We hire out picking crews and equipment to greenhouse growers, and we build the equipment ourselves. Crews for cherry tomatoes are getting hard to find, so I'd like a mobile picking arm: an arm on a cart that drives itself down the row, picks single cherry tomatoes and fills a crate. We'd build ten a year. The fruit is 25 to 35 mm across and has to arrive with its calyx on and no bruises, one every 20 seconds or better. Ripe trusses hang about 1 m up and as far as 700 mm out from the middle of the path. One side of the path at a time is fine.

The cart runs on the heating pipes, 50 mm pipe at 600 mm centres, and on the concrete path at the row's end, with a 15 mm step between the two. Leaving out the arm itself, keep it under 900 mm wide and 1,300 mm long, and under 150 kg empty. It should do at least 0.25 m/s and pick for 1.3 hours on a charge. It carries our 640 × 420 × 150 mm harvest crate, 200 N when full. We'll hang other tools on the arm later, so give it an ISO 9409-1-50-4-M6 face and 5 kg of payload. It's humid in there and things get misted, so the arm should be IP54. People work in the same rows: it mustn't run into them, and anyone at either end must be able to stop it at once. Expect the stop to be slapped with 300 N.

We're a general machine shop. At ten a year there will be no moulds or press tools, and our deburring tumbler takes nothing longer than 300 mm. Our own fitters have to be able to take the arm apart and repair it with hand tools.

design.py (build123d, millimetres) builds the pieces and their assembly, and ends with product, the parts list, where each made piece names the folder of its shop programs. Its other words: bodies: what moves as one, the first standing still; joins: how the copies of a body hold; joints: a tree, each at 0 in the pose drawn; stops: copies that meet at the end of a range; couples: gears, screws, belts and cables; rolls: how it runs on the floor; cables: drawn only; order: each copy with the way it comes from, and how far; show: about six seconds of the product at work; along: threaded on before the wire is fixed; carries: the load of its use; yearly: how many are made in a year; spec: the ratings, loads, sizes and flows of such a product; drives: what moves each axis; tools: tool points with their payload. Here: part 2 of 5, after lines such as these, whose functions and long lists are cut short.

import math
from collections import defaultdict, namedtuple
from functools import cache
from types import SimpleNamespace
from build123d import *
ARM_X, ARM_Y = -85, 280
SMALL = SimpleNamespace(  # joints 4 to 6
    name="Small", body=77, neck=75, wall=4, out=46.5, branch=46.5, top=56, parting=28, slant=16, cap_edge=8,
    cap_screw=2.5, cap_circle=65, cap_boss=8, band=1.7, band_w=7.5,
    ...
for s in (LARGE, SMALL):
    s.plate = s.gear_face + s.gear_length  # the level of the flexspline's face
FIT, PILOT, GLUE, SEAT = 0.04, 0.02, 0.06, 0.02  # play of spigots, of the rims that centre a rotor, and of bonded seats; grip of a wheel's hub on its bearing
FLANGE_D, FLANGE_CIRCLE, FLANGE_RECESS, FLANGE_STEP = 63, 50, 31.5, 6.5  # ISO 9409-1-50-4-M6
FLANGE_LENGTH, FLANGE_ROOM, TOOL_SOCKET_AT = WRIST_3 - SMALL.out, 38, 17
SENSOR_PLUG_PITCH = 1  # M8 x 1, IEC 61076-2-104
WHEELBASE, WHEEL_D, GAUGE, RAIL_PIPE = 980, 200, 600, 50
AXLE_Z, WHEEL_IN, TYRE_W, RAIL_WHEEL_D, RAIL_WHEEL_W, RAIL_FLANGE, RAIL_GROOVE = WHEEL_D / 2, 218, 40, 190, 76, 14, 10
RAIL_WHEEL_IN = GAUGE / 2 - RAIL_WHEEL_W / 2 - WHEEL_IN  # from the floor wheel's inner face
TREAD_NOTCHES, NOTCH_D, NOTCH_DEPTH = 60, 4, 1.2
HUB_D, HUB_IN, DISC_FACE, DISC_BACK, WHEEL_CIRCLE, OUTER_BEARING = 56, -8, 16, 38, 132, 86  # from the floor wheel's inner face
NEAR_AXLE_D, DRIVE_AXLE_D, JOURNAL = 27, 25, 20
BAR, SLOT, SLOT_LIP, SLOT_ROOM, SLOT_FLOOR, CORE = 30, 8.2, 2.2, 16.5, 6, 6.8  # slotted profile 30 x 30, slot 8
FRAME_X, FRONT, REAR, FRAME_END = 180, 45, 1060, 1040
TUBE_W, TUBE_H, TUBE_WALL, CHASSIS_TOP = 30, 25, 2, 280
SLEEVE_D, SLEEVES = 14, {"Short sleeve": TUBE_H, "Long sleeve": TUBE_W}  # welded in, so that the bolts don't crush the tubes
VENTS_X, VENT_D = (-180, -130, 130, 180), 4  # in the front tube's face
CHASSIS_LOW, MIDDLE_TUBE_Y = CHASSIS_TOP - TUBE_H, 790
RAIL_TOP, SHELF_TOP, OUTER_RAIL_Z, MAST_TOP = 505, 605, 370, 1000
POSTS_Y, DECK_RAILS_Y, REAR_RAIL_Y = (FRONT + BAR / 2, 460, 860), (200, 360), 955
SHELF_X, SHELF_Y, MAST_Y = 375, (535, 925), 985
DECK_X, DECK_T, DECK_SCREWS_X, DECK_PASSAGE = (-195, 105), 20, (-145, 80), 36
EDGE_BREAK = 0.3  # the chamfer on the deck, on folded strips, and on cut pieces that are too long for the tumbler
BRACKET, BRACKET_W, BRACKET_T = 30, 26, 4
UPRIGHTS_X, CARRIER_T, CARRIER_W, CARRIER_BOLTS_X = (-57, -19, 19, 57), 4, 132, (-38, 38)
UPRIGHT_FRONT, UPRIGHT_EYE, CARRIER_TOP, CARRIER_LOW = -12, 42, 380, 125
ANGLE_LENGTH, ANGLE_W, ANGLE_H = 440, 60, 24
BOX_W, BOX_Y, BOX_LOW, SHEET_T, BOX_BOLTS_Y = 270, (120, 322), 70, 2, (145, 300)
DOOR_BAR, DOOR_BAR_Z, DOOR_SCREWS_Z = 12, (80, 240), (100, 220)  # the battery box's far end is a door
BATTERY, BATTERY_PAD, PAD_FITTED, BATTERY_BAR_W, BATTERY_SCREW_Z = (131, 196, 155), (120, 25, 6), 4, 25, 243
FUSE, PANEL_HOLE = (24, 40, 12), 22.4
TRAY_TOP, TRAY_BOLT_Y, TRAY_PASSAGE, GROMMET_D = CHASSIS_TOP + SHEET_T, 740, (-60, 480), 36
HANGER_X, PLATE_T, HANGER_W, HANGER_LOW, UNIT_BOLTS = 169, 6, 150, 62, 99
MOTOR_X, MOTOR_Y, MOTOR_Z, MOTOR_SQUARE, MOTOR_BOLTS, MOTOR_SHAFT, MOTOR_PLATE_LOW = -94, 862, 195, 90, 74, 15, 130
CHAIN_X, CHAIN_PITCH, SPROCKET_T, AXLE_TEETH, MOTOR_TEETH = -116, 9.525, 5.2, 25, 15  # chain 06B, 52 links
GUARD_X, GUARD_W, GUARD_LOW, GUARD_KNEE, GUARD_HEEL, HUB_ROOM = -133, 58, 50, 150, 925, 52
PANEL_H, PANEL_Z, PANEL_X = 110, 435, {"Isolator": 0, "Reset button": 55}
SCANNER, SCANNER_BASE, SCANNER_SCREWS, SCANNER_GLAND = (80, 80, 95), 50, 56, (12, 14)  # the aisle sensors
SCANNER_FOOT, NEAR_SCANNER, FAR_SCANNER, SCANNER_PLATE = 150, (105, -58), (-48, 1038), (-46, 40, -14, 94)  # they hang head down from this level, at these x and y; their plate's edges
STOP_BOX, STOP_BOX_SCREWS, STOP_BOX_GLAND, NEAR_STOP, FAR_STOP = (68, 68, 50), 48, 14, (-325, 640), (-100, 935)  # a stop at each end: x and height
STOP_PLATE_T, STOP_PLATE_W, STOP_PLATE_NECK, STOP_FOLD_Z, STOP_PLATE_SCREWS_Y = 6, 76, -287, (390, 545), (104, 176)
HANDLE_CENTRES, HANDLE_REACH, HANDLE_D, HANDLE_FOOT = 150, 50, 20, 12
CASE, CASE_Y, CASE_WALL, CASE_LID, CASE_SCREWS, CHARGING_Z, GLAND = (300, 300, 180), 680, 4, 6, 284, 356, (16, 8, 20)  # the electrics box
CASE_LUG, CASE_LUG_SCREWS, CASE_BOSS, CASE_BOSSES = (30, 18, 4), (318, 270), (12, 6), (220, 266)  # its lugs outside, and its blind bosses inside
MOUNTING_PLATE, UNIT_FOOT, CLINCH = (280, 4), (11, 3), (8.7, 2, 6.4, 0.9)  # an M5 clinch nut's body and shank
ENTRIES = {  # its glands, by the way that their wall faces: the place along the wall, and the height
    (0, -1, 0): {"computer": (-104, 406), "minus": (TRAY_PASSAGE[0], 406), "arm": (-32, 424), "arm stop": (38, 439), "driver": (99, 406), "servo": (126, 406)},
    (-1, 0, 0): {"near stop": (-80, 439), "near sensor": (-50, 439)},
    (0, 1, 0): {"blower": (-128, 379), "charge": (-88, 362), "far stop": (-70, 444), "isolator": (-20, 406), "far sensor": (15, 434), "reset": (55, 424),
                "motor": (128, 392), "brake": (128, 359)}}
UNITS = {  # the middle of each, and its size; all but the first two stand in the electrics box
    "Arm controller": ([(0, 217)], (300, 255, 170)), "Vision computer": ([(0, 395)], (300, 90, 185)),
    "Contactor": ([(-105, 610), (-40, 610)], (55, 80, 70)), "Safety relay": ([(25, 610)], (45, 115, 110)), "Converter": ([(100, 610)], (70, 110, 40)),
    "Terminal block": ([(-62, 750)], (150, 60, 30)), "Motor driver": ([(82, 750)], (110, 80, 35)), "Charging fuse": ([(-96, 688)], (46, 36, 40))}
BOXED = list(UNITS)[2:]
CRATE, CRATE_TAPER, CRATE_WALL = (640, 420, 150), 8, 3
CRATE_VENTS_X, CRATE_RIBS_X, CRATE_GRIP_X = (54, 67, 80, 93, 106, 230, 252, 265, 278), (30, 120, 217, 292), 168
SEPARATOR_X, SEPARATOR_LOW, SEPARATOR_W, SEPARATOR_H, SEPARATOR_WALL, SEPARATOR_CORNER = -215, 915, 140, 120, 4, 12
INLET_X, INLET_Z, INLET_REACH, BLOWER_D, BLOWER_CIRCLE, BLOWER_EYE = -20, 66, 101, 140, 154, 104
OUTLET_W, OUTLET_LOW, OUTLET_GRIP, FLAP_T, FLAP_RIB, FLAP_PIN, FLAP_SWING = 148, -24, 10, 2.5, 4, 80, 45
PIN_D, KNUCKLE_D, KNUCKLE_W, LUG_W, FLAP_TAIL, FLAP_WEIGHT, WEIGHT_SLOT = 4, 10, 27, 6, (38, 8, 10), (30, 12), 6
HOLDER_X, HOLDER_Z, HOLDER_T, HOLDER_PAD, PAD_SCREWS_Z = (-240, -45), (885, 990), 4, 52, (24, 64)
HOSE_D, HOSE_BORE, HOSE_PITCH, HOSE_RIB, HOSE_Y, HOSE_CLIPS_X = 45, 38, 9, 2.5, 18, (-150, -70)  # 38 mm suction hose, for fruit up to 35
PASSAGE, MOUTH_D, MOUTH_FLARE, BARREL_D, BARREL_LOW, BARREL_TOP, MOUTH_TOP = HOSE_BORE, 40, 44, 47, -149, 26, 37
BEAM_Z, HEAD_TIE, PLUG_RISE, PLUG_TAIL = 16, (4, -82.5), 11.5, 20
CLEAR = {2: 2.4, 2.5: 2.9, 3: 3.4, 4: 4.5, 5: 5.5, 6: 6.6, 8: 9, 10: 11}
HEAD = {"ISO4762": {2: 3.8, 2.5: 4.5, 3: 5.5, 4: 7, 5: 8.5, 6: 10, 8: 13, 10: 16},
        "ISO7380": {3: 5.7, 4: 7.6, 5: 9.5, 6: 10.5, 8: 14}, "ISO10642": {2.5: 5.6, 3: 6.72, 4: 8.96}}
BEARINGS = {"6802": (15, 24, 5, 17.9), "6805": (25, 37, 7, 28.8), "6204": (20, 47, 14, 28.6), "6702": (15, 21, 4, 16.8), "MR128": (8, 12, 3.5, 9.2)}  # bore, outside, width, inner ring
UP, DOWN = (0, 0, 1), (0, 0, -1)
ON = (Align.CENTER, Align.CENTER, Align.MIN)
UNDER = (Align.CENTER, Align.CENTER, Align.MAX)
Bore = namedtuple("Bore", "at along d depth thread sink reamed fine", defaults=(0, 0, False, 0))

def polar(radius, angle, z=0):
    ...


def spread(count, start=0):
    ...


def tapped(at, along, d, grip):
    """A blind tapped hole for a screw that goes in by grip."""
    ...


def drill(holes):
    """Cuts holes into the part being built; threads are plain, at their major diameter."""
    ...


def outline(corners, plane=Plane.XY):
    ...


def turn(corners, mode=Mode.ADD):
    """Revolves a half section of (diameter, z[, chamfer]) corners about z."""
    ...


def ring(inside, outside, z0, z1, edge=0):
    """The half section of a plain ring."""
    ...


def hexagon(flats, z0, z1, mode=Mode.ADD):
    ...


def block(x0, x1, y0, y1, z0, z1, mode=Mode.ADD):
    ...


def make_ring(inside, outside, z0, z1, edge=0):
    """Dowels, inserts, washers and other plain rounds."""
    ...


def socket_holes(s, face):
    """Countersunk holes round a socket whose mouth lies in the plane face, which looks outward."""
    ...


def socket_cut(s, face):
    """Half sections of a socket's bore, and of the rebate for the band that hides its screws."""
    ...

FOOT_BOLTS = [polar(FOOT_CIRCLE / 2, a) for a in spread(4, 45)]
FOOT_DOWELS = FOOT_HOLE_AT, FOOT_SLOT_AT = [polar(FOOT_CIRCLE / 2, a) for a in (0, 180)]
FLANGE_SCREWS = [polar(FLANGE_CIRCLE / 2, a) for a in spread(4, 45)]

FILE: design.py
FLANGE_DOWEL = polar(FLANGE_CIRCLE / 2, 0)


def tool_flange_holes():
    """The origin lies in the tool's face, and x points away from the extension."""
    wall = (SMALL.neck - FLANGE_ROOM) / 2 + 0.5
    axial = [tapped(at, UP, 6, 8) for at in FLANGE_SCREWS] + [Bore(FLANGE_DOWEL, UP, 6, 8, reamed=True)]
    socket = Bore(polar(SMALL.neck / 2, 270, TOOL_SOCKET_AT), polar(-1, 270), 8, wall, wall, fine=SENSOR_PLUG_PITCH)
    return axial, socket_holes(SMALL, Plane.XY.offset(FLANGE_LENGTH)) + [socket]


def make_tool_flange():
    with BuildPart() as flange:
        turn([(FLANGE_RECESS, 0, 0.5), (FLANGE_D, 0, 0.5), (FLANGE_D, FLANGE_STEP), (SMALL.neck, FLANGE_STEP, 2), (SMALL.neck, FLANGE_LENGTH),
              (FLANGE_ROOM, FLANGE_LENGTH), (FLANGE_ROOM, FLANGE_STEP + 4), (20, FLANGE_STEP + 4), (20, FLANGE_STEP), (FLANGE_RECESS, FLANGE_STEP)])
        for section in socket_cut(SMALL, FLANGE_LENGTH):
            turn(section, Mode.SUBTRACT)
        drill(sum(tool_flange_holes(), []))
    return flange.part


def make_tool_socket():
    with BuildPart() as socket:  # M8 x 1, eight poles
        turn([(0, -12), (8, -12, 0.6), (8, 0), (8, 6, 0.4), (5.5, 6), (5.5, 2), (0, 2)])
        hexagon(10, 0, 2)
    return socket.part


def make_tool_plug():
    with BuildPart() as plug:
        turn([(8, 2), (11, 2, 0.5), (11, PLUG_RISE + 4.5, 1), (0, PLUG_RISE + 4.5), (0, 6.5), (8, 6.5)])
        with Locations(Pos(0, 0, PLUG_RISE) * Rot(0, 90, 0)):
            Cylinder(3.5, PLUG_TAIL, align=ON)
    return plug.part


# ---------------------------------------------------------------- chassis
# Tubes and profiles lie along x from 0 to their length; stations are measured from that end.
def down_through(stations, d, height):
    return [Bore((x, 0, height / 2), DOWN, d, height) for x in stations]


def across(stations, d, width):
    return [Bore((x, -width / 2, 0), (0, 1, 0), d, width) for x in stations]


FRAME_W, INNER_W = 2 * FRAME_X + BAR, 2 * FRAME_X - BAR
SIDE_FROM, SLEEVE_HOLE = FRONT + TUBE_W, SLEEVE_D + 0.2
CHASSIS_TUBES = {
    "Side tube": (REAR - TUBE_W - SIDE_FROM, down_through([y - SIDE_FROM for y in (*POSTS_Y[1:], *BOX_BOLTS_Y, TRAY_BOLT_Y)], SLEEVE_HOLE, TUBE_H)),
    "Front tube": (FRAME_W, down_through((BAR / 2, FRAME_W - BAR / 2), SLEEVE_HOLE, TUBE_H) + across([x + FRAME_W / 2 for x in CARRIER_BOLTS_X], SLEEVE_HOLE, TUBE_W)
                   + [Bore((x + FRAME_W / 2, -TUBE_W / 2, 0), (0, 1, 0), VENT_D, TUBE_WALL + 0.5) for x in VENTS_X]),
    "Middle tube": (INNER_W, across([GUARD_X + INNER_W / 2], SLEEVE_HOLE, TUBE_W)),
    "Rear tube": (FRAME_W, across([GUARD_X + FRAME_W / 2], SLEEVE_HOLE, TUBE_W))}


def make_sleeve(name):
    return make_ring(CLEAR[8], SLEEVE_D, 0, SLEEVES[name])


def make_tube_plug():
    with BuildPart() as plug:
        with BuildSketch(Plane.YZ):
            RectangleRounded(TUBE_W, TUBE_H, TUBE_WALL + 0.5)
        extrude(amount=2)
        with BuildSketch(Plane.YZ):
            RectangleRounded(TUBE_W - 2 * TUBE_WALL + 0.06, TUBE_H - 2 * TUBE_WALL + 0.06, 1)
            RectangleRounded(TUBE_W - 4 * TUBE_WALL, TUBE_H - 4 * TUBE_WALL, 1, mode=Mode.SUBTRACT)
        extrude(amount=-7)
    return plug.part


def make_chassis_tube(name):
    length, holes = CHASSIS_TUBES[name]
    with BuildPart() as tube:
        with BuildSketch(Plane.YZ):
            RectangleRounded(TUBE_W, TUBE_H, TUBE_WALL + 0.5)
            RectangleRounded(TUBE_W - 2 * TUBE_WALL, TUBE_H - 2 * TUBE_WALL, 0.5, mode=Mode.SUBTRACT)
        extrude(amount=length)
        drill(holes)
    return tube.part


def make_upright():
    """Drawn flat about the near axle: x along the aisle, y up."""
    back, top, low = FRONT - CARRIER_T, CARRIER_TOP - AXLE_Z, CARRIER_LOW - AXLE_Z
    with BuildPart() as upright:
        with BuildSketch():
            add(outline([(UPRIGHT_FRONT, 0), (12, -12), (back, low), (back, top), (UPRIGHT_FRONT, top)]))
            Circle(UPRIGHT_EYE / 2)
            Circle(NEAR_AXLE_D / 2 + 0.15, mode=Mode.SUBTRACT)
        extrude(amount=CARRIER_T)
    return upright.part


def make_back_plate():
    with BuildPart() as plate:
        with BuildSketch():
            RectangleRounded(CARRIER_W, CARRIER_TOP + CARRIER_T - ANGLE_H - CARRIER_LOW, 2, align=(Align.CENTER, Align.MIN))
            with Locations(*[(x, CHASSIS_TOP - TUBE_H / 2 - CARRIER_LOW) for x in CARRIER_BOLTS_X]):
                Circle(CLEAR[8] / 2, mode=Mode.SUBTRACT)
        extrude(amount=CARRIER_T)
    return plate.part


def top_angle_holes():
    """The angle's corner lies on x; its long leg runs along y and its short one along z."""
    return [Bore((side * (FRAME_X + BAR), 0, CARRIER_TOP + CARRIER_T - OUTER_RAIL_Z), (0, 1, 0), CLEAR[8], CARRIER_T) for side in (-1, 1)]


def make_top_angle():
    with BuildPart() as angle:
        extrude(outline([(0, 0), (ANGLE_W, 0), (ANGLE_W, CARRIER_T), (CARRIER_T, CARRIER_T), (CARRIER_T, ANGLE_H), (0, ANGLE_H)], Plane.YZ), ANGLE_LENGTH / 2, both=True)
        chamfer([edge for k in (0, -1) for edge in angle.faces().sort_by(Axis.X)[k].edges()], EDGE_BREAK)
        drill(top_angle_holes())
    return angle.part


def make_hanger():
    """Drawn flat about the drive axle, which comes up into its slot."""
    with BuildPart() as hanger:
        with BuildSketch():
            add(outline([(-HANGER_W / 2, CHASSIS_LOW - AXLE_Z), (-HANGER_W / 2, HANGER_LOW - AXLE_Z, 15), (HANGER_W / 2, HANGER_LOW - AXLE_Z, 15), (HANGER_W / 2, CHASSIS_LOW - AXLE_Z)]))
            with Locations((0, -25)):
                SlotCenterToCenter(50, DRIVE_AXLE_D + 5, 90, mode=Mode.SUBTRACT)
            with GridLocations(UNIT_BOLTS, 0, 2, 1):
                Circle(CLEAR[10] / 2, mode=Mode.SUBTRACT)
        extrude(amount=PLATE_T)
    return hanger.part


def make_motor_plate():
    """Drawn flat about the motor's shaft; its slots tension the chain."""
    near, far, top, low = MIDDLE_TUBE_Y - TUBE_W / 2 + 4 - MOTOR_Y, REAR - 4 - MOTOR_Y, CHASSIS_LOW - MOTOR_Z, MOTOR_PLATE_LOW - MOTOR_Z
    axle = (WHEELBASE - MOTOR_Y, AXLE_Z - MOTOR_Z)
    with BuildPart() as plate:
        with BuildSketch():
            add(outline([(near, top), (near, low, 15), (MOTOR_SQUARE / 2 + 5, low), (axle[0] - HUB_ROOM / 2 - 15, axle[1]), (far, axle[1]), (far, top)]))
            with Locations(axle):
                Circle(HUB_ROOM / 2, mode=Mode.SUBTRACT)
            SlotCenterToCenter(8, 38, mode=Mode.SUBTRACT)
            with GridLocations(MOTOR_BOLTS, MOTOR_BOLTS, 2, 2):
                SlotCenterToCenter(8, CLEAR[6], mode=Mode.SUBTRACT)
        extrude(amount=PLATE_T)
    return plate.part


def folded(corners, width):
    """A strip of sheet along y whose middle follows corners (x, z), bent at an inside radius of one thickness."""
    with BuildSketch(Plane.XZ) as section:
        with BuildLine():
            FilletPolyline(*corners, radius=1.5 * SHEET_T)
            offset(amount=SHEET_T / 2, side=Side.BOTH)
        make_face()
        for end, inner in ((corners[0], corners[1]), (corners[-1], corners[-2])):  # square ends
            way = Vector(*end) - Vector(*inner)
            with Locations(Pos(*end) * Rot(0, 0, math.degrees(math.atan2(way.Y, way.X)))):
                Rectangle(SHEET_T, 2 * SHEET_T, align=(Align.MIN, Align.CENTER), mode=Mode.SUBTRACT)
    extrude(section.sketch, width / 2, both=True)


HALF_T = SHEET_T / 2
GUARD_BOLT_Z, BOX_MIDDLE = CHASSIS_TOP - TUBE_H / 2, sum(BOX_Y) / 2
BAR_LOW = BOX_LOW + SHEET_T + BATTERY[2] + PAD_FITTED
BAR_SCREWS = [Bore((side * BOX_W / 2, 0, BATTERY_SCREW_Z), (-side, 0, 0), CLEAR[4], SHEET_T) for side in (-1, 1)]
# Each strip: the line that it follows, its width and its holes.
STRIPS = {
    "Chain guard": ([(MIDDLE_TUBE_Y - TUBE_W / 2 - HALF_T - WHEELBASE, CHASSIS_TOP - 2), (MIDDLE_TUBE_Y - TUBE_W / 2 - HALF_T - WHEELBASE, GUARD_KNEE),
                     (GUARD_HEEL - WHEELBASE, GUARD_LOW + HALF_T), (REAR + HALF_T - WHEELBASE, GUARD_LOW + HALF_T), (REAR + HALF_T - WHEELBASE, CHASSIS_TOP - 2)], GUARD_W,
                    [Bore((MIDDLE_TUBE_Y - TUBE_W / 2 - SHEET_T - WHEELBASE, 0, GUARD_BOLT_Z), (1, 0, 0), CLEAR[8], SHEET_T),
                     Bore((REAR + SHEET_T - WHEELBASE, 0, GUARD_BOLT_Z), (-1, 0, 0), CLEAR[8], SHEET_T)]),
    "Battery box": ([(side * x, z) for side in (-1, 1) for x, z in ((FRAME_W / 2, CHASSIS_LOW - HALF_T), (BOX_W / 2 - HALF_T, CHASSIS_LOW - HALF_T),
                                                                    (BOX_W / 2 - HALF_T, BOX_LOW + HALF_T))[::-side]], BOX_Y[1] - BOX_Y[0],
                    [Bore((side * FRAME_X, y - BOX_MIDDLE, CHASSIS_LOW), DOWN, CLEAR[8], SHEET_T) for side in (-1, 1) for y in BOX_BOLTS_Y]
                    + BAR_SCREWS),
    "Battery bar": ([(side * (BOX_W / 2 - 3 * HALF_T), z) for side in (-1, 1) for z in (BATTERY_SCREW_Z + 8, BAR_LOW + HALF_T)[::-side]], BATTERY_BAR_W,
                    [Bore((side * (BOX_W / 2 - SHEET_T), 0, BATTERY_SCREW_Z), (-side, 0, 0), CLEAR[4], SHEET_T) for side in (-1, 1)])}


def make_strip(name):
    corners, width, holes = STRIPS[name]
    with BuildPart() as strip:
        folded(corners, width)
        sides = [strip.faces().sort_by(Axis.Y)[k] for k in (0, -1)]
        ends = [strip.faces().sort_by_distance((x, 0, z))[0] for x, z in (corners[0], corners[-1])]
        chamfer(list({edge for face in sides + ends for edge in face.edges()}), EDGE_BREAK)
        drill(holes)
    return strip.part


def make_cheek(inner):
    """The chain case's sides, drawn flat about the floor under the drive axle: one closes it under the motor plate, the other beside the hanger."""
    (near, top), (_, knee), heel, (far, floor), _ = STRIPS["Chain guard"][0]
    with BuildPart() as cheek:
        with BuildSketch() as face:
            add(outline([(near, top), (near, knee), heel, (far, floor), (far, top)]))
            offset(amount=-HALF_T, kind=Kind.INTERSECTION)
            fillet(face.vertices(), SHEET_T)
            split(bisect_by=Plane.XZ.offset(-GUARD_KNEE + 4 if inner else 2 - CHASSIS_LOW))
            if inner:
                with Locations((0, AXLE_Z + 40)):
                    SlotCenterToCenter(80, HUB_ROOM, 90, mode=Mode.SUBTRACT)
            else:
                split(bisect_by=Plane.YZ.offset(7 - HANGER_W / 2), keep=Keep.BOTTOM)
                with Locations((MOTOR_Y - WHEELBASE, MOTOR_Z)):  # a key reaches the motor's screws, a finger doesn't
                    with GridLocations(MOTOR_BOLTS, MOTOR_BOLTS, 2, 2):
                        Circle(5, mode=Mode.SUBTRACT)
        extrude(amount=SHEET_T, dir=UP)
    return cheek.part


def make_box_end():
    half, height = BOX_W / 2 - SHEET_T, CHASSIS_LOW - 2 * SHEET_T - BOX_LOW - SHEET_T
    with BuildPart() as end:
        extrude(outline([(-half, 0, SHEET_T), (half, 0, SHEET_T), (half, height), (-half, height)]), SHEET_T)
    return end.part


DOOR_X = (BOX_W + DOOR_BAR) / 2
DOOR_THREADS = [Bore((0, DOOR_BAR / 2, z), (0, -1, 0), 5, DOOR_BAR, DOOR_BAR) for z in DOOR_SCREWS_Z]


def make_door_bar():
    """Welded to the outside of the battery box's wall."""
    with BuildPart() as bar:
        block(-DOOR_BAR / 2, DOOR_BAR / 2, -DOOR_BAR / 2, DOOR_BAR / 2, *DOOR_BAR_Z)
        drill(DOOR_THREADS)
    return bar.part


def make_battery_door():
    """Drawn flat, y up. Behind it lie the posts and the main fuse, and the batteries slide out past it."""
    with BuildPart() as door:
        with BuildSketch():
            with Locations((0, BOX_LOW)):
                RectangleRounded(BOX_W + 2 * DOOR_BAR, CHASSIS_LOW - 2 * SHEET_T - BOX_LOW, 4, align=(Align.CENTER, Align.MIN))
            with Locations(*[(side * DOOR_X, z) for side in (-1, 1) for z in DOOR_SCREWS_Z]):
                Circle(CLEAR[5] / 2, mode=Mode.SUBTRACT)
        extrude(amount=SHEET_T)
    return door.part


def unit_screws(name):
    """A unit's two screw holes, from its middle: through its feet if it is boxed, else tapped from below; the controller's lie before and behind the battery box."""
    width, depth, _ = UNITS[name][1]
    if name in BOXED:
        return [Bore((side * (width / 2 - 12), side * (depth + UNIT_FOOT[0]) / 2, UNIT_FOOT[1]), DOWN, CLEAR[4], UNIT_FOOT[1]) for side in (-1, 1)]
    reach = (width / 2 - 25, 0) if width > 1.3 * depth else (0, depth / 2 - 12)
    return [Bore((side * reach[0], side * reach[1], 0), UP, 4, 8, 8) for side in (-1, 1)]


def unit_holes(names):
    return [(x + hole.at[0], y + hole.at[1]) for name in names for x, y in UNITS[name][0] for hole in unit_screws(name)]


TRAY_BOLTS = [(side * FRAME_X, y) for side in (-1, 1) for y in (*BOX_BOLTS_Y, TRAY_BOLT_Y)]
MOTOR_PASSAGE = (128, 878)
CASE_LUG_HOLES = [Bore((x * CASE_LUG_SCREWS[0] / 2, y * CASE_LUG_SCREWS[1] / 2, CASE_LUG[2]), DOWN, CLEAR[5], CASE_LUG[2]) for x in (-1, 1) for y in (-1, 1)]


def make_tray():
    with BuildPart() as tray:
        with BuildSketch():
            with Locations((0, SIDE_FROM + 2)):
                RectangleRounded(FRAME_W, REAR - SIDE_FROM - 4, 3, align=(Align.CENTER, Align.MIN))
            with Locations(*[(side * FRAME_W / 2, y) for side in (-1, 1) for y in POSTS_Y[1:]]):
                RectangleRounded(2 * BAR + 4, BAR + 4, 2, mode=Mode.SUBTRACT)
            with Locations(*TRAY_BOLTS):
                Circle(CLEAR[8] / 2, mode=Mode.SUBTRACT)
            with Locations(TRAY_PASSAGE, MOTOR_PASSAGE):
                Circle(GROMMET_D / 2, mode=Mode.SUBTRACT)
            with Locations(*unit_holes(name for name in UNITS if name not in BOXED)):
                Circle(CLEAR[4] / 2, mode=Mode.SUBTRACT)
            with Locations(*[(hole.at[0], CASE_Y + hole.at[1]) for hole in CASE_LUG_HOLES]):
                Circle(CLINCH[2] / 2, mode=Mode.SUBTRACT)
        extrude(amount=SHEET_T)
    return tray.part


def make_clinch_nut():
    body, height, shank, depth = CLINCH
    with BuildPart() as nut:
        turn([(5, -depth), (shank, -depth), (shank, 0), (body, 0), (body, height), (5, height)])
    return nut.part


def make_grommet():
    hole, bore, rim, lip = GROMMET_D, GROMMET_D - 6, GROMMET_D + 3, 2
    with BuildPart() as grommet:
        turn([(bore, -lip, 0.3), (rim, -lip, 0.3), (rim, 0), (hole, 0), (hole, SHEET_T), (rim, SHEET_T), (rim, SHEET_T + lip, 0.3), (bore, SHEET_T + lip, 0.3)])
    return grommet.part


# ---------------------------------------------------------------- axles, wheels and drive
NEAR_SHOULDER, NEAR_END = WHEEL_IN + HUB_IN, WHEEL_IN + OUTER_BEARING + BEARINGS["6204"][2] - 0.5
DRIVE_SHOULDER, DRIVE_END = (GAUGE - RAIL_WHEEL_W) / 2, (GAUGE + RAIL_WHEEL_W) / 2 - 0.5
WASHER_T = 4
KEYS = {"Wheel key": (6, 6, 63, 3.5), "Sprocket key": (8, 7, 20, 4)}  # DIN 6885 A: width, height, length, depth in the shaft
KEYWAYS = [("Wheel key", -GAUGE / 2, JOURNAL), ("Wheel key", GAUGE / 2, JOURNAL), ("Sprocket key", CHAIN_X + 8, DRIVE_AXLE_D)]


def axle_end_holes(end):
    return [tapped((0, 0, side * end), (0, 0, -side), 8, 16) for side in (-1, 1)]


def axle_section(d, shoulder, end, journal):
    return [(0, -end), (journal, -end, 1), (journal, -shoulder), (d, -shoulder, 0.5), (d, shoulder, 0.5), (journal, shoulder), (journal, end, 1), (0, end)]


def make_near_axle():
    with BuildPart() as axle:
        turn(axle_section(NEAR_AXLE_D, NEAR_SHOULDER, NEAR_END, JOURNAL - 0.01))
        drill(axle_end_holes(NEAR_END))
    return axle.part


def make_drive_axle():
    with BuildPart() as axle:
        turn(axle_section(DRIVE_AXLE_D, DRIVE_SHOULDER, DRIVE_END, JOURNAL - FIT))
        drill(axle_end_holes(DRIVE_END))
        for key, z, d in KEYWAYS:
            width, _, length, depth = KEYS[key]
            with BuildSketch(Plane.YZ.offset(d / 2 - depth)):
                with Locations((0, z)):
                    SlotOverall(length, width, 90)
            extrude(amount=depth + 1, mode=Mode.SUBTRACT)
    return axle.part


def make_key(name):
    width, height, length, _ = KEYS[name]
    with BuildPart() as key:
        with BuildSketch(Plane.YZ):
            SlotOverall(length - 0.1, width - 0.02, 90)
        extrude(amount=height)
    return key.part


def keyway(name, bore, z0, z1):
    width, height, _, depth = KEYS[name]
    block(0, bore / 2 + height - depth + 0.3, -width / 2, width / 2, z0, z1, Mode.SUBTRACT)


def wheel_screws(level, d, depth):
    return [Bore(polar(WHEEL_CIRCLE / 2, a, level), UP, d, depth) for a in spread(4, 35)]


def make_floor_tyre():
    with BuildPart() as tyre:
        turn(ring(WHEEL_D - 28, WHEEL_D, 0, TYRE_W))
        fillet(tyre.edges().filter_by(GeomType.CIRCLE).sort_by(SortBy.RADIUS)[-2:], 6)
    return tyre.part


def make_floor_wheel():
    """Its pressed and welded centre is drawn solid."""
    _, outside, width, _ = BEARINGS["6204"]
    rim = WHEEL_D - 28
    with BuildPart() as wheel:
        turn([(outside - SEAT, HUB_IN, 0.5), (HUB_D, HUB_IN, 1), (HUB_D + 4, -1), (86, 7), (116, DISC_FACE), (rim - 12, DISC_FACE), (rim - 6, 1), (rim, 1), (rim, DISC_BACK),
              (HUB_D, DISC_BACK), (HUB_D, RAIL_WHEEL_IN, 0.5), (outside - 3, RAIL_WHEEL_IN), (outside - 3, HUB_IN + width), (outside - SEAT, HUB_IN + width)])
        drill(wheel_screws(DISC_FACE, CLEAR[6], DISC_BACK - DISC_FACE))
    return wheel.part


def rail_wheel_holes():
    return [tapped(hole.at, UP, 6, 13) for hole in wheel_screws(DISC_BACK, 6, 0)]


RAIL_WHEEL_OUT = RAIL_WHEEL_IN + RAIL_WHEEL_W
GROOVE_R = ((RAIL_WHEEL_W / 2 - RAIL_FLANGE) ** 2 + RAIL_GROOVE ** 2) / (2 * RAIL_GROOVE)
NOTCH_R = RAIL_WHEEL_D / 2 + NOTCH_D / 2 - NOTCH_DEPTH


def make_rail_wheel():
    _, outside, width, _ = BEARINGS["6204"]
    seat, floor, bore = OUTER_BEARING + width, OUTER_BEARING - 0.3, outside - 0.1  # the bearing has room for the wheel's growth in the heat
    with BuildPart() as wheel:
        turn([(HUB_D + 0.1, DISC_BACK, 0.5), (150, DISC_BACK, 1), (150, RAIL_WHEEL_IN), (RAIL_WHEEL_D, RAIL_WHEEL_IN, 2), (RAIL_WHEEL_D, RAIL_WHEEL_OUT, 2),
              (156, RAIL_WHEEL_OUT), (140, seat), (bore, seat, 0.5), (bore, floor), (outside - 3, floor),
              (outside - 3, RAIL_WHEEL_IN + 1), (HUB_D + 0.1, RAIL_WHEEL_IN + 1)])
        with BuildSketch(Plane.XZ):
            with Locations((RAIL_WHEEL_D / 2 - RAIL_GROOVE + GROOVE_R, RAIL_WHEEL_IN + RAIL_WHEEL_W / 2)):
                Circle(GROOVE_R)
        revolve(axis=Axis.Z, mode=Mode.SUBTRACT)
        with PolarLocations(NOTCH_R, TREAD_NOTCHES, 180 / TREAD_NOTCHES):
            Cylinder(NOTCH_D / 2, RAIL_WHEEL_OUT, align=ON, mode=Mode.SUBTRACT)
        drill(rail_wheel_holes())
    return wheel.part


def make_bearing_spacer():
    return make_ring(JOURNAL + 0.4, 26, HUB_IN + BEARINGS["6204"][2], OUTER_BEARING, 0.3)


def make_end_washer():
    return make_ring(CLEAR[8], 28, 0, WASHER_T, 0.5)


DRIVE_RIM = [(WHEEL_D - RAIL_PIPE - 16, 0), (WHEEL_D - 16, RAIL_WHEEL_W / 2 - RAIL_FLANGE), (WHEEL_D - 16, RAIL_WHEEL_W / 2)]


def make_drive_wheel():
    half = RAIL_WHEEL_W / 2
    with BuildPart() as wheel:
        turn([(JOURNAL, 0), *DRIVE_RIM, (WHEEL_D - 30, half), (WHEEL_D - 38, half - 16), (52, half - 16), (44, half), (JOURNAL, half, 0.5)])
        mirror(about=Plane.XY)
        keyway("Wheel key", JOURNAL, -half, half)
    return wheel.part


def make_drive_tyre():
    """Its vee runs on the rail, and its two crowns on the floor."""
    half = RAIL_WHEEL_W / 2
    with BuildPart() as tyre:
        turn([(WHEEL_D - RAIL_PIPE, 0), (WHEEL_D, half - RAIL_FLANGE - 4), (WHEEL_D, half, 3), *DRIVE_RIM[::-1]])
        mirror(about=Plane.XY)
    return tyre.part


def make_bearing_flange():
    with BuildPart() as flange:
        with BuildSketch():
            with BuildLine():
                CenterArc((0, 0), 34, 0, 360)
                for side in (-1, 1):
                    CenterArc((side * UNIT_BOLTS / 2, 0), 15, 0, 360)
            make_hull()
        extrude(amount=13)
        Cylinder(32, 27, align=ON)
        turn([(0, 0), (46, 0), (46, 8), (52, 8), (52, 23), (46, 23), (46, 27), (0, 27)], Mode.SUBTRACT)
        with GridLocations(UNIT_BOLTS, 0, 2, 1):
            Hole(CLEAR[10] / 2)
    return flange.part


INSERT_SCREW = Bore((0, 17.5, 33), (0, -1, 0), 6, 6, 6)


def make_bearing_insert():
    with BuildPart() as insert:
        turn([(DRIVE_AXLE_D + FIT, 3, 0.5), (35, 3), (35, 8.1), (51.9, 8.1), (51.9, 22.9), (35, 22.9), (35, 38, 0.5), (DRIVE_AXLE_D + FIT, 38, 0.5)])
        drill([INSERT_SCREW])
    return insert.part


def tip_diameter(teeth):
    return round(CHAIN_PITCH / math.sin(math.pi / teeth) + 4)


def sprocket_screw(hub, bore):
    return Bore((0, hub / 2, 12), (0, -1, 0), 6, (hub - bore) / 2 + 1, (hub - bore) / 2 + 1)


SPROCKETS = {"Axle sprocket": (AXLE_TEETH, 45, DRIVE_AXLE_D), "Motor sprocket": (MOTOR_TEETH, 32, MOTOR_SHAFT)}  # teeth, hub, bore


def make_sprocket(name):
    teeth, hub, bore = SPROCKETS[name]
    with BuildPart() as sprocket:
        turn([(bore + FIT, -SPROCKET_T / 2), (tip_diameter(teeth), -SPROCKET_T / 2), (tip_diameter(teeth), SPROCKET_T / 2), (hub, SPROCKET_T / 2), (hub, 19, 0.5), (bore + FIT, 19, 0.5)])
        with PolarLocations(tip_diameter(teeth) / 2 - 1.6, teeth):
            Cylinder(3.4, SPROCKET_T, mode=Mode.SUBTRACT)
        if name == "Axle sprocket":
            keyway("Sprocket key", bore, -SPROCKET_T, 19)
        else:
            block(0, bore / 2 + 2.3, -2.5, 2.5, -SPROCKET_T, 19, Mode.SUBTRACT)
        drill([sprocket_screw(hub, bore)])
    return sprocket.part


def chain_loop(grow):
    """The outline round both sprockets' tips, about the drive axle."""
    big, small, motor = tip_diameter(AXLE_TEETH) / 2 + grow, tip_diameter(MOTOR_TEETH) / 2 + grow, Vector(MOTOR_Y - WHEELBASE, MOTOR_Z - AXLE_Z)
    way, swing = math.degrees(math.atan2(motor.Y, motor.X)), math.degrees(math.acos((big - small) / motor.length))
    with BuildSketch() as loop:
        with BuildLine():
            first, second = CenterArc((0, 0), big, way + swing, 360 - 2 * swing), CenterArc(motor, small, way - swing, 2 * swing)
            Line(first @ 1, second @ 0)
            Line(second @ 1, first @ 0)
        make_face()
    return loop.sketch


def make_chain():
    with BuildPart() as chain:  # its rollers and links are drawn as one channel
        extrude(chain_loop(2), 5, both=True)
        extrude(chain_loop(0), SPROCKET_T / 2 + 0.3, both=True, mode=Mode.SUBTRACT)
        extrude(chain_loop(-6), 5, both=True, mode=Mode.SUBTRACT)
    return chain.part


MOTOR_THREADS = [Bore((x * MOTOR_BOLTS / 2, y * MOTOR_BOLTS / 2, 0), UP, 6, 14, 14) for x in (-1, 1) for y in (-1, 1)]
MOTOR_LENGTH, BRAKE_LEVER = 200, 110


def make_gear_motor():
    with BuildPart() as motor:
        with BuildSketch():
            RectangleRounded(MOTOR_SQUARE, MOTOR_SQUARE, 6)
        extrude(amount=60)
        turn([(0, 60), (84, 60), (84, 160, 2), (72, 160), (72, MOTOR_LENGTH, 3), (0, MOTOR_LENGTH)])
        with Locations(Plane(origin=(BRAKE_LEVER, 0, MOTOR_LENGTH - 20), z_dir=(-1, 0, 0))):  # the lever that lets off the brake, so that the cart can be pushed
            Cylinder(4, BRAKE_LEVER, align=ON)
            Cylinder(9, 25, align=ON)
        Cylinder(18, 4, align=UNDER)
        turn([(0, -4), (MOTOR_SHAFT + 0.1, -4), (MOTOR_SHAFT + 0.1, 15), (30, 15), (30, 25), (0, 25)], Mode.SUBTRACT)
        drill(MOTOR_THREADS)
    return motor.part


def make_gear_motor_shaft():
    end = CHAIN_X - MOTOR_X - 20
    with BuildPart() as shaft:
        turn([(0, end), (MOTOR_SHAFT, end, 0.5), (MOTOR_SHAFT, 15.1), (29.8, 15.1), (29.8, 24.9), (0, 24.9)])
        block(0, MOTOR_SHAFT / 2 + 2, -2.49, 2.49, end + 2, end + 23)
    return shaft.part

# ---------------------------------------------------------------- the frame
def profile_outline():
    half, lip = BAR / 2, BAR / 2 - SLOT_LIP
    flank = [(SLOT / 2, half), (SLOT / 2, lip), (SLOT_ROOM / 2, lip), (SLOT_ROOM / 2, SLOT_ROOM / 2 + 1.5), (SLOT_FLOOR - 1.5, SLOT_FLOOR)]
    side = [(half - 1.2, half), *flank, *[(-x, y) for x, y in reversed(flank)], (1.2 - half, half)]
    return [p for x, y in ((1, 0), (0, 1), (-1, 0), (0, -1)) for p in [(u * x - v * y, u * y + v * x) for u, v in side]]


CORNER_HOLES, CORNER_HOLE_D, END_GRIP = [(x * 11.6, y * 11.6) for x in (-1, 1) for y in (-1, 1)], 3.3, 20


def end_threads(length, ends):
    return [tapped((length * end, 0, 0), (1 - 2 * end, 0, 0), 8, END_GRIP) for end in ends]


def profile(length, ends=(), sunk=()):
    """Its length, the ends that are tapped, and the screws that cross it, as (way in, stations); their heads bear on the core."""
    mouths = [(tuple(Vector(x, 0, 0) - Vector(way) * BAR / 2), way) for way, stations in sunk for x in stations]
    return SimpleNamespace(length=length, holes=end_threads(length, ends) + [Bore(*mouth, 8.5, BAR) for mouth in mouths],
                           counterbores=[Bore(*mouth, 14, SUNK_DEPTH) for mouth in mouths])


def top_rail(side):
    return profile(FRAME_END - FRONT, (1,), [(way, [y - FRONT for y in stations]) for way, stations in
                                             ((DOWN, POSTS_Y), (UP, (*SHELF_Y, MAST_Y)[:2 + (side < 0)]), ((0, side, 0), (*DECK_RAILS_Y, REAR_RAIL_Y)))])


SHELF_LENGTH, SUNK_DEPTH = 2 * SHELF_X - BAR, 10
PROFILES = {
    "Post": profile(RAIL_TOP - BAR - CHASSIS_TOP, (0, 1)),
    "Left top rail": top_rail(-1),
    "Right top rail": top_rail(1),
    "Cross rail": profile(INNER_W, (0, 1)),
    "Outer rail": profile(POSTS_Y[1] + BAR / 2 - FRONT, (0,)),
    "Shelf post": profile(SHELF_TOP - BAR - RAIL_TOP, (0, 1)),
    "Shelf rail": profile(SHELF_LENGTH, (0, 1), [(DOWN, [SHELF_LENGTH / 2 + side * FRAME_X for side in (-1, 1)])]),
    "Shelf side": profile(SHELF_Y[1] - SHELF_Y[0] + BAR, sunk=[((0, 1, 0), [y - SHELF_Y[0] + BAR / 2 for y in SHELF_Y])]),
    "Mast": profile(MAST_TOP - RAIL_TOP, (0,))}


def make_profile(name):
    bar = PROFILES[name]
    with BuildPart() as part:
        with BuildSketch(Plane.YZ):
            Polygon(*profile_outline(), align=None)
            Circle(CORE / 2, mode=Mode.SUBTRACT)
            with Locations(*CORNER_HOLES):
                Circle(CORNER_HOLE_D / 2, mode=Mode.SUBTRACT)
        extrude(amount=bar.length)
        if name.endswith("top rail"):  # the near end lies open, and is brushed by hand
            chamfer(part.faces().sort_by(Axis.X)[0].edges(), EDGE_BREAK)
        drill(bar.holes + bar.counterbores)
    return part.part


BRACKET_HOLES = [Bore((BAR / 2, 0, BRACKET_T), DOWN, CLEAR[6], BRACKET_T), Bore((BRACKET_T, 0, BAR / 2), (-1, 0, 0), CLEAR[6], BRACKET_T)]


def make_corner_bracket():
    with BuildPart() as bracket:
        extrude(outline([(0, 0, 1), (BRACKET, 0), (BRACKET, BRACKET_T + 1), (BRACKET_T + 1, BRACKET), (0, BRACKET)], Plane.XZ), BRACKET_W / 2, both=True)
        block(BRACKET_T, BRACKET, 3 - BRACKET_W / 2, BRACKET_W / 2 - 3, BRACKET_T, BRACKET, Mode.SUBTRACT)
        drill(BRACKET_HOLES)
    return bracket.part


NUT_THREAD = Bore((0, 0, -0.8), DOWN, 6, 5.4, 5.4)


def make_slot_nut():
    """A hammer nut under a profile's face; the slot runs along x."""
    with BuildPart() as nut:
        turn([(6, -0.8), (SLOT - 0.4, -0.8), (SLOT - 0.4, -SLOT_LIP), (SLOT_ROOM - 1, -SLOT_LIP), (SLOT_ROOM - 1, -6.2, 1), (6, -6.2)])
        Box(SLOT - 0.3, BAR, BAR, mode=Mode.INTERSECT)
    return nut.part


def make_end_cap():
    with BuildPart() as cap:
        with BuildSketch():
            RectangleRounded(BAR, BAR, 2)
        extrude(amount=3)
        turn([(0, -7), (CORE + 0.08, -7, 0.8), (CORE + 0.08, 0), (0, 0)])
    return cap.part


DECK_Y = (DECK_RAILS_Y[0] - BAR / 2, DECK_RAILS_Y[1] + BAR / 2)
DECK_SCREWS, DECK_SINK = [(x - ARM_X, y - ARM_Y) for x in DECK_SCREWS_X for y in DECK_RAILS_Y], 8
DECK_DOWELS = [(y, -x) for x, y, _ in FOOT_DOWELS]


def deck_holes():
    """The deck's origin lies on its top, on the arm's first axis."""
    return [*[Bore((x, y, 0), DOWN, CLEAR[6], DECK_T) for x, y in DECK_SCREWS], *[Bore((x, y, 0), DOWN, 11, DECK_SINK) for x, y in DECK_SCREWS],
            *[Bore((x, y, 0), DOWN, 8, DECK_T, DECK_T) for x, y, _ in FOOT_BOLTS], *[Bore((x, y, 0), DOWN, 7.98, DECK_T, reamed=True) for x, y in DECK_DOWELS]]


def deck_outline():
    with BuildSketch() as sketch:
        with Locations((sum(DECK_X) / 2 - ARM_X, sum(DECK_Y) / 2 - ARM_Y)):
            RectangleRounded(DECK_X[1] - DECK_X[0], DECK_Y[1] - DECK_Y[0], 1)
        Circle(DECK_PASSAGE / 2, mode=Mode.SUBTRACT)
    return sketch.sketch


def make_deck():
    with BuildPart() as deck:
        extrude(deck_outline(), -DECK_T)
        chamfer([edge for face in deck.faces().filter_by(Axis.Z) for edge in face.edges()], EDGE_BREAK)
        drill(deck_holes())
    return deck.part


def make_switch_panel():
    """Drawn flat, its origin level with the top rails' cores."""
    with BuildPart() as panel:
        with BuildSketch():
            with Locations((0, BAR / 2)):
                RectangleRounded(FRAME_W, PANEL_H, 4, align=(Align.CENTER, Align.MAX))
            with GridLocations(2 * FRAME_X, 0, 2, 1):
                Circle(CLEAR[8] / 2, mode=Mode.SUBTRACT)
            with Locations(*[(x, PANEL_Z - RAIL_TOP + BAR / 2) for x in PANEL_X.values()]):
                Circle(PANEL_HOLE / 2, mode=Mode.SUBTRACT)
        extrude(amount=SHEET_T)
    return panel.part


def stop_screw_spots(stop):
    return [(stop[0] + side * STOP_BOX_SCREWS / 2, stop[1]) for side in (-1, 1)]


STOP_FACE, STOP_FOLD_X, STOP_FOLD_Y = FRONT + BAR, -FRAME_W / 2 - 2 * STOP_PLATE_T, FRONT + BAR + 2 * STOP_PLATE_T  # the web's face, and where the bend begins and ends


def stop_web():
    """In x and z. It carries the near end's stop button, and its neck passes the hose."""
    half, (x, z), (low, high) = STOP_PLATE_W / 2, NEAR_STOP, STOP_FOLD_Z
    with BuildSketch() as web:
        add(outline([(STOP_FOLD_X, low), (STOP_FOLD_X, high), (STOP_FOLD_X - 6, high + 20), (x + half, z + half), (x - half, z + half), (x - half, z - half),
                     (STOP_PLATE_NECK, high), (STOP_PLATE_NECK, low)]))
        fillet([v for v in web.vertices() if v.X < STOP_FOLD_X - 1], 6)
        with Locations(*stop_screw_spots(NEAR_STOP)):
            Circle(CLEAR[4] / 2, mode=Mode.SUBTRACT)
    return web.sketch


def stop_flange():
    """In y and z. It is screwed to the side of the left top rail."""
    (low, high), end = STOP_FOLD_Z, STOP_PLATE_SCREWS_Y[1] + BAR / 2
    with BuildSketch() as flange:
        add(outline([(STOP_FOLD_Y, low), (STOP_FOLD_Y + BAR, low), (end, RAIL_TOP - BAR), (end, RAIL_TOP), (STOP_FOLD_Y + 50, RAIL_TOP), (STOP_FOLD_Y + 10, high), (STOP_FOLD_Y, high)]))
        fillet([v for v in flange.vertices() if v.X > STOP_FOLD_Y + 1], 6)
        with Locations(*[(y, RAIL_TOP - BAR / 2) for y in STOP_PLATE_SCREWS_Y]):
            Circle(CLEAR[6] / 2, mode=Mode.SUBTRACT)
    return flange.sketch


def make_stop_plate():
    with BuildPart() as plate:
        extrude(Plane.XZ.offset(-STOP_FACE) * stop_web(), STOP_PLATE_T, dir=(0, 1, 0))
        extrude(Plane.YZ.offset(-FRAME_W / 2) * stop_flange(), STOP_PLATE_T, dir=(-1, 0, 0))
        with BuildSketch(Plane(origin=(STOP_FOLD_X, STOP_FOLD_Y, STOP_FOLD_Z[0]))):  # the bend
            Circle(2 * STOP_PLATE_T)
            Circle(STOP_PLATE_T, mode=Mode.SUBTRACT)
            Rectangle(BAR, BAR, align=(Align.MIN, Align.MAX), mode=Mode.INTERSECT)
        extrude(amount=STOP_FOLD_Z[1] - STOP_FOLD_Z[0])
    return plate.part


SCANNER_BACK = [Bore((side * SCANNER_SCREWS / 2, SCANNER[1] / 2, SCANNER_BASE / 2), (0, -1, 0), 5, 10, 10) for side in (-1, 1)]
SCANNER_UNDER = [Bore((side * SCANNER_SCREWS / 2, 0, 0), UP, 5, 10, 10) for side in (-1, 1)]


def make_aisle_sensor():
    """Its beam sweeps a level plane through the window round its head, toward -y; it is screwed on by its foot."""
    width, depth, height = SCANNER
    with BuildPart() as sensor:
        with BuildSketch():
            RectangleRounded(width, depth, 6)
        extrude(amount=SCANNER_BASE)
        turn([(0, SCANNER_BASE), (width - 24, SCANNER_BASE), (width - 10, height - 8), (width - 6, height - 8), (width - 6, height, 2), (0, height)])
        with Locations(Plane(origin=(0, depth / 2, SCANNER_BASE / 2), z_dir=(0, 1, 0))):
            Cylinder(SCANNER_GLAND[0] / 2, SCANNER_GLAND[1], align=ON)
        drill(SCANNER_BACK + SCANNER_UNDER)
    return sensor.part


def make_scanner_plate():
    """Drawn flat, its origin over the middle of the sensor that hangs under it; it is welded on by its left edge."""
    left, right, front, back = SCANNER_PLATE
    with BuildPart() as plate:
        extrude(outline([(left, front), (right, front, 5), (right, back, 5), (left, back)]), CARRIER_T, dir=UP)
        drill([Bore((side * SCANNER_SCREWS / 2, 0, CARRIER_T), DOWN, CLEAR[5], CARRIER_T) for side in (-1, 1)])
    return plate.part


HANDLE_HOLES = [Bore((side * HANDLE_CENTRES / 2, 0, HANDLE_FOOT), DOWN, CLEAR[6], HANDLE_FOOT) for side in (-1, 1)]


def make_handle():
    half = HANDLE_CENTRES / 2 + HANDLE_D / 2
    with BuildPart() as handle:
        extrude(outline([(-half, 0), (-half, HANDLE_REACH, 14), (half, HANDLE_REACH, 14), (half, 0), (half - HANDLE_D, 0), (half - HANDLE_D, HANDLE_REACH - 15, 6),
                         (HANDLE_D - half, HANDLE_REACH - 15, 6), (HANDLE_D - half, 0)], Plane.XZ), HANDLE_D / 2, both=True)
        drill(HANDLE_HOLES + [Bore(hole.at, UP, HEAD["ISO4762"][6] + 1, HANDLE_REACH) for hole in HANDLE_HOLES])
    return handle.part


PANEL_DEVICE_BACK = -45


def make_panel_device(name):
    """For a 22 mm panel hole; the charging socket has its cap on."""
    front = {"Stop button": [(30, 0), (30, 8, 1), (18, 8), (18, 16), (40, 16), (40, 26, 4), (0, 28)], "Isolator": [(44, 0), (44, 10, 3), (0, 10)],
             "Reset button": [(30, 0), (30, 8, 1), (22, 8), (22, 11, 1), (0, 11)],
             "Charging socket": [(30, 0), (30, 3), (27, 3), (27, 14, 2), (0, 14)]}[name]
    with BuildPart() as device:
        turn([(0, PANEL_DEVICE_BACK), (19, PANEL_DEVICE_BACK, 1), (19, -14), (22, -14), (22, 0), *front])
        if name == "Isolator":
            block(-5, 5, -20, 20, 10, 26)
    return device.part


def make_panel_nut():
    with BuildPart() as nut:
        hexagon(28, 0, 5)
        Hole(11)
    return nut.part


STOP_BOX_THREADS = [Bore((side * STOP_BOX_SCREWS / 2, 0, 0), UP, 4, 8, 8) for side in (-1, 1)]


def make_stop_box():
    """Its gland points to -y."""
    with BuildPart() as box:
        with BuildSketch():
            RectangleRounded(*STOP_BOX[:2], 6)
        extrude(amount=STOP_BOX[2])
        chamfer(box.edges().group_by(Axis.Z)[-1], 2)
        with Locations(Plane(origin=(0, -STOP_BOX[1] / 2, STOP_BOX[2] / 2), z_dir=(0, -1, 0))):
            Cylinder(7.5, STOP_BOX_GLAND, align=ON)
        drill([*STOP_BOX_THREADS, Bore((0, 0, STOP_BOX[2]), DOWN, 22, 1 - PANEL_DEVICE_BACK)])
    return box.part


# ---------------------------------------------------------------- electrics
CASE_RIM, CASE_FLOOR = CASE_LUG[2] + CASE[2] - CASE_LID, CASE_LUG[2] + CASE_WALL
BOSS_TOP = CASE_FLOOR + CASE_BOSS[1]
BOSS_THREADS = [Bore((x * CASE_BOSSES[0] / 2, y * CASE_BOSSES[1] / 2, BOSS_TOP), DOWN, 4, 7.5, 7.5) for x in (-1, 1) for y in (-1, 1)]
UNIT_THREADS = [Bore((x, y - CASE_Y, BOSS_TOP + MOUNTING_PLATE[1]), DOWN, 4, *[MOUNTING_PLATE[1]] * 2) for x, y in unit_holes(BOXED)]
CASE_THREADS = [Bore((x * CASE_SCREWS / 2, y * CASE_SCREWS / 2, CASE_RIM), DOWN, 4, 12, 12) for x in (-1, 1) for y in (-1, 1)]
GLAND_THREADS = {name: Bore((way[0] * CASE[0] / 2 or along, way[1] * CASE[1] / 2 or along, z - TRAY_TOP), tuple(-Vector(way)), GLAND[0], GLAND[1], GLAND[1], fine=1.5)
                 for way, wall in ENTRIES.items() for name, (along, z) in wall.items()}
CHARGING_HOLE = Bore((CASE[0] / 2, 0, CHARGING_Z - TRAY_TOP), (-1, 0, 0), PANEL_HOLE, CASE_WALL)


def make_electrics_box():
    """Its floor has no hole: it stands on four lugs, which are screwed down outside the seal."""
    with BuildPart() as box:
        with BuildSketch(Plane.XY.offset(CASE_LUG[2])):
            RectangleRounded(*CASE[:2], 8)
        extrude(amount=CASE_RIM - CASE_LUG[2])
        with BuildSketch(Plane.XY.offset(CASE_FLOOR)):
            Rectangle(CASE[0] - 2 * CASE_WALL, CASE[1] - 2 * CASE_WALL)
            with GridLocations(CASE_SCREWS, CASE_SCREWS, 2, 2):
                Circle(5.5, mode=Mode.SUBTRACT)
        extrude(amount=CASE_RIM, mode=Mode.SUBTRACT)
        with BuildSketch():
            with GridLocations(CASE_LUG_SCREWS[0] - CASE_LUG[0] + CASE_LUG[1], CASE_LUG_SCREWS[1], 2, 2):
                SlotOverall(*CASE_LUG[:2])
        extrude(amount=CASE_LUG[2])
        with Locations(*[hole.at for hole in BOSS_THREADS]):
            Cylinder(CASE_BOSS[0] / 2, CASE_BOSS[1], align=UNDER)
        with Locations(*[Plane(origin=hole.at, z_dir=hole.along) for hole in GLAND_THREADS.values()]):
            Cylinder(GLAND[0] / 2 + 3, GLAND[1], align=ON)
        drill([*CASE_THREADS, *GLAND_THREADS.values(), CHARGING_HOLE, *BOSS_THREADS, *CASE_LUG_HOLES])
    return box.part


def make_mounting_plate():
    half, thick = MOUNTING_PLATE[0] / 2, MOUNTING_PLATE[1]
    with BuildPart() as plate:
        extrude(outline([(-half, -half, 10), (half, -half, 10), (half, half, 10), (-half, half, 10)], Plane.XY.offset(BOSS_TOP)), thick, dir=UP)
        drill(UNIT_THREADS + [Bore(hole.at, UP, CLEAR[4], thick) for hole in BOSS_THREADS])
    return plate.part


def make_electrics_lid():
    with BuildPart() as lid:
        with BuildSketch(Plane.XY.offset(CASE_RIM)):
            RectangleRounded(*CASE[:2], 8)
        extrude(amount=CASE_LID)
        chamfer(lid.edges().group_by(Axis.Z)[-1], 2)
        drill([Bore(hole.at, UP, CLEAR[4], CASE_LID) for hole in CASE_THREADS])
    return lid.part


def make_gland():
    """Drawn open; its dome nut squeezes a seal onto the lead."""
    thread, length, dome = GLAND
    with BuildPart() as gland:
        turn([(0, -length), (thread, -length, 0.8), (thread, 0), (thread + 2, 0), (thread + 2, dome, 3), (0, dome)])
        hexagon(thread + 3, 0, 4)
        Hole(4.5)
    return gland.part


def terminals(name):
    """The terminals on a unit's top, from its middle: two rows along its longer side."""
    width, depth, height = UNITS[name][1]
    count = int((max(width, depth) - 12) / 17)
    spots = [((k - (count - 1) / 2) * 17, side * (min(width, depth) / 2 - 9)) for side in (-1, 1) for k in range(count)]
    return [(u, v, height) if width > depth else (v, u, height) for u, v in spots]


def make_unit(name):
    width, depth, height = UNITS[name][1]
    with BuildPart() as unit:
        with BuildSketch():
            RectangleRounded(width, depth, 4)
        extrude(amount=height - 5)
        with Locations(*[(x, y, height - 5) for x, y, _ in terminals(name)]):
            Box(9, 9, 5, align=ON)
        if name in BOXED:
            with Locations(*[hole.at for hole in unit_screws(name)]):
                Box(UNIT_FOOT[0], *UNIT_FOOT, align=UNDER)
        drill(unit_screws(name))
    return unit.part


WRAP_ROWS = ((-150, 150, 0.9), (-135, 170, 1), (-75, 168, 1), (-15, 140, 1), (45, 108, 1), (100, 92, 1), (135, 88, 1), (150, 72, 0.9))  # x, height, share of the depth


def make_arm_controller():
    """It stands in a wrap of film, which falls away to the right; case and film are drawn as one."""
    depth = UNITS["Arm controller"][1][1]
    with BuildPart() as controller:
        for k, (x, height, share) in enumerate(WRAP_ROWS):
            half, crease = share * depth / 2, 5 * (k % 2)
            with BuildSketch(Plane.YZ.offset(x)):
                Polygon((-half, 0), (half, 0), (half, height - 15), (half - 15, height), (45 - half, height), (14 + crease - half, height - 16),
                        (6 - crease - half, 0.5 * height), align=None)
        loft(ruled=True)
        drill(unit_screws("Arm controller"))
    return controller.part


BATTERY_POSTS = [Bore((side * 40, BATTERY[1] / 2 - 25, BATTERY[2] + 6), DOWN, 6, 10, 10) for side in (-1, 1)]


def make_battery():
    with BuildPart() as battery:
        with BuildSketch():
            RectangleRounded(*BATTERY[:2], 5)
        extrude(amount=BATTERY[2])
        chamfer(battery.edges().group_by(Axis.Z)[0], 3)
        with Locations(*[post.at for post in BATTERY_POSTS]):
            Cylinder(8, 6, align=UNDER)
        drill(BATTERY_POSTS)
    return battery.part


def make_main_fuse():
    """It is screwed onto the battery's post, and its lead leaves toward -y."""
    with BuildPart() as fuse:
        with BuildSketch():
            with Locations((0, (FUSE[0] - FUSE[1]) / 2)):
                RectangleRounded(*FUSE[:2], 3)
            Circle(CLEAR[6] / 2, mode=Mode.SUBTRACT)
        extrude(amount=FUSE[2])
    return fuse.part


# ---------------------------------------------------------------- crate, separator and hose
def make_crate():
    length, width, height = CRATE
    with BuildPart() as crate:
        for inset, floor, mode in ((4, 0, Mode.ADD), (4 + CRATE_WALL, CRATE_WALL, Mode.SUBTRACT)):
            with BuildSketch(Plane.XY.offset(height).reverse()):
                RectangleRounded(length - 2 * inset, width - 2 * inset, 22 - inset)
            extrude(amount=height - floor, taper=math.degrees(math.atan(CRATE_TAPER / height)), mode=mode)
        for level, thick in ((height - 5, 5), (height - 30, 3)):  # rim and the rib under it
            with BuildSketch(Plane.XY.offset(level)):
                RectangleRounded(length, width, 22)
                RectangleRounded(length - 13, width - 13, 15.5, mode=Mode.SUBTRACT)
            extrude(amount=thick)
        with BuildSketch():  # the foot that drops between the shelf's rails
            RectangleRounded(length - 60, SHELF_Y[1] - SHELF_Y[0] - BAR - 4, 10)
            RectangleRounded(length - 68, SHELF_Y[1] - SHELF_Y[0] - BAR - 12, 6, mode=Mode.SUBTRACT)
        extrude(amount=-4)
        with BuildSketch(*[Plane.YZ.offset(side * x) for side in (-1, 1) for x in CRATE_RIBS_X]):
            add(outline([(width / 2 - 5 - CRATE_TAPER, 1), (width / 2 - CRATE_TAPER, 1), (width / 2 - 0.5, height - 3), (width / 2 - 5, height - 3)]))
            mirror(about=Plane.YZ)
        extrude(amount=1.5, both=True)
        with BuildSketch(Plane.XZ):
            with Locations(*[(side * x, z) for side in (-1, 1) for x in CRATE_VENTS_X for z in (20, 40, 60, 80)]):
                Rectangle(7, 15)
            with GridLocations(2 * CRATE_GRIP_X, 0, 2, 1):
                with Locations((0, height - 46)):
                    RectangleRounded(84, 24, 6)
        extrude(amount=width, both=True, mode=Mode.SUBTRACT)
        with BuildSketch(Plane.YZ):
            with Locations((0, 60)):
                with GridLocations(44, 20, 8, 5):
                    Rectangle(32, 8)
        extrude(amount=length, both=True, mode=Mode.SUBTRACT)
    return crate.part


def make_pad(size, corner=8):
    with BuildPart() as pad:
        with BuildSketch():
            RectangleRounded(*size[:2], corner)
        extrude(amount=size[2])
    return pad.part


HOLDER_MAST_SCREWS = [(-FRAME_X, z) for z in (HOLDER_Z[0] + 15, HOLDER_Z[1] - 15)]
HOLDER_PAD_SCREWS = [(SEPARATOR_X, SEPARATOR_LOW + z) for z in PAD_SCREWS_Z]


def make_holder():
    with BuildPart() as holder:
        with BuildSketch():
            RectangleRounded(HOLDER_X[1] - HOLDER_X[0], HOLDER_Z[1] - HOLDER_Z[0], 5, align=Align.MIN)
            for spots, d in ((HOLDER_MAST_SCREWS, 6), (HOLDER_PAD_SCREWS, 5), (stop_screw_spots(FAR_STOP), 4)):
                with Locations(*[(x - HOLDER_X[0], z - HOLDER_Z[0]) for x, z in spots]):
                    Circle(CLEAR[d] / 2, mode=Mode.SUBTRACT)
        extrude(amount=HOLDER_T)
    return holder.part


def insert_holes(spots, along, d, length):
    return [Bore(at, along, d + 1, length + 1.5) for at in spots]


BLOWER_INSERTS = insert_holes([polar(BLOWER_CIRCLE / 2, a, SEPARATOR_H) for a in spread(4)], DOWN, 4, 8)
PAD_INSERTS = insert_holes([(0, SEPARATOR_W / 2 + HOLDER_PAD, z) for z in PAD_SCREWS_Z], (0, -1, 0), 5, 8)
HOSE_GRIP, SCREEN_T, SHAFT_W = 24, 1, SEPARATOR_W - 2 * SEPARATOR_WALL


def square(width, z0, z1, mode=Mode.ADD):
    """A length of the separator's section, grown or shrunk to width."""
    with BuildSketch(Plane.XY.offset(z0)) as section:
        RectangleRounded(width, width, SEPARATOR_CORNER + (width - SEPARATOR_W) / 2)
    extrude(section.sketch, z1 - z0, mode=mode)


def make_separator():
    """A straight shaft, in which fruit can't wedge. The hose blows onto the catch pad, the fruit drops onto the flap, and the air leaves through the screen."""
    inlet, wall, low, high = (INLET_X, -INLET_REACH, INLET_Z), SEPARATOR_W / 2, PAD_SCREWS_Z[0] - 11, PAD_SCREWS_Z[1] + 11
    with BuildPart() as separator:
        square(SEPARATOR_W, 0, SEPARATOR_H)
        turn(ring(0, BLOWER_CIRCLE + 14, SEPARATOR_H - 12, SEPARATOR_H))
        block(-16, 16, wall, wall + HOLDER_PAD, low, high)  # the arm that holds it over the crate
        block(-12, 12, wall, wall + HOLDER_PAD - 12, low, high, Mode.SUBTRACT)
        with Locations(Plane(origin=inlet, z_dir=(0, 1, 0))):
            Cylinder(HOSE_D / 2 + 3, INLET_REACH - wall, align=ON)
        square(SHAFT_W, 0, SEPARATOR_H - SEPARATOR_WALL, Mode.SUBTRACT)
        drill([Bore(inlet, (0, 1, 0), HOSE_D - 1.6, HOSE_GRIP, sink=HOSE_D + 1),  # a barb with a lead-in, and the hose's seat behind it
               Bore((INLET_X, 3 - INLET_REACH, INLET_Z), (0, 1, 0), HOSE_D - 0.4, HOSE_GRIP - 3)])
        drill([Bore(inlet, (0, 1, 0), PASSAGE, INLET_REACH), Bore((0, 0, SEPARATOR_H), DOWN, BLOWER_EYE, SEPARATOR_WALL), *BLOWER_INSERTS, *PAD_INSERTS])
    return separator.part


def make_screen():
    with BuildPart() as screen:
        with BuildSketch():
            Circle(BLOWER_CIRCLE / 2 + 7)
            with PolarLocations(32, 12):
                SlotOverall(36, 6, mode=Mode.SUBTRACT)
            with Locations(*[hole.at[:2] for hole in BLOWER_INSERTS]):
                Circle(CLEAR[4] / 2, mode=Mode.SUBTRACT)
        extrude(amount=SCREEN_T)
    return screen.part


BLOWER_H = 60


def make_blower():
    with BuildPart() as blower:
        turn([(BLOWER_EYE, 0), (BLOWER_CIRCLE + 14, 0), (BLOWER_CIRCLE + 14, 4), (BLOWER_D, 4), (BLOWER_D, BLOWER_H, 5), (0, BLOWER_H), (0, 12), (40, 12), (40, 30),
              (BLOWER_D - 10, 30), (BLOWER_D - 10, 8), (BLOWER_EYE, 8)])
        with Locations((0, 0, 19)):  # exhaust
            with PolarLocations(BLOWER_D / 2, 12, 15):
                Box(14, 14, 14, mode=Mode.SUBTRACT)
        drill([Bore((*hole.at[:2], 0), UP, CLEAR[4], 4) for hole in BLOWER_INSERTS])
    return blower.part


# The flap's origin lies on its pin, a little above the outlet's rim.
FLAP_RISE = KNUCKLE_D / 2 - FLAP_T
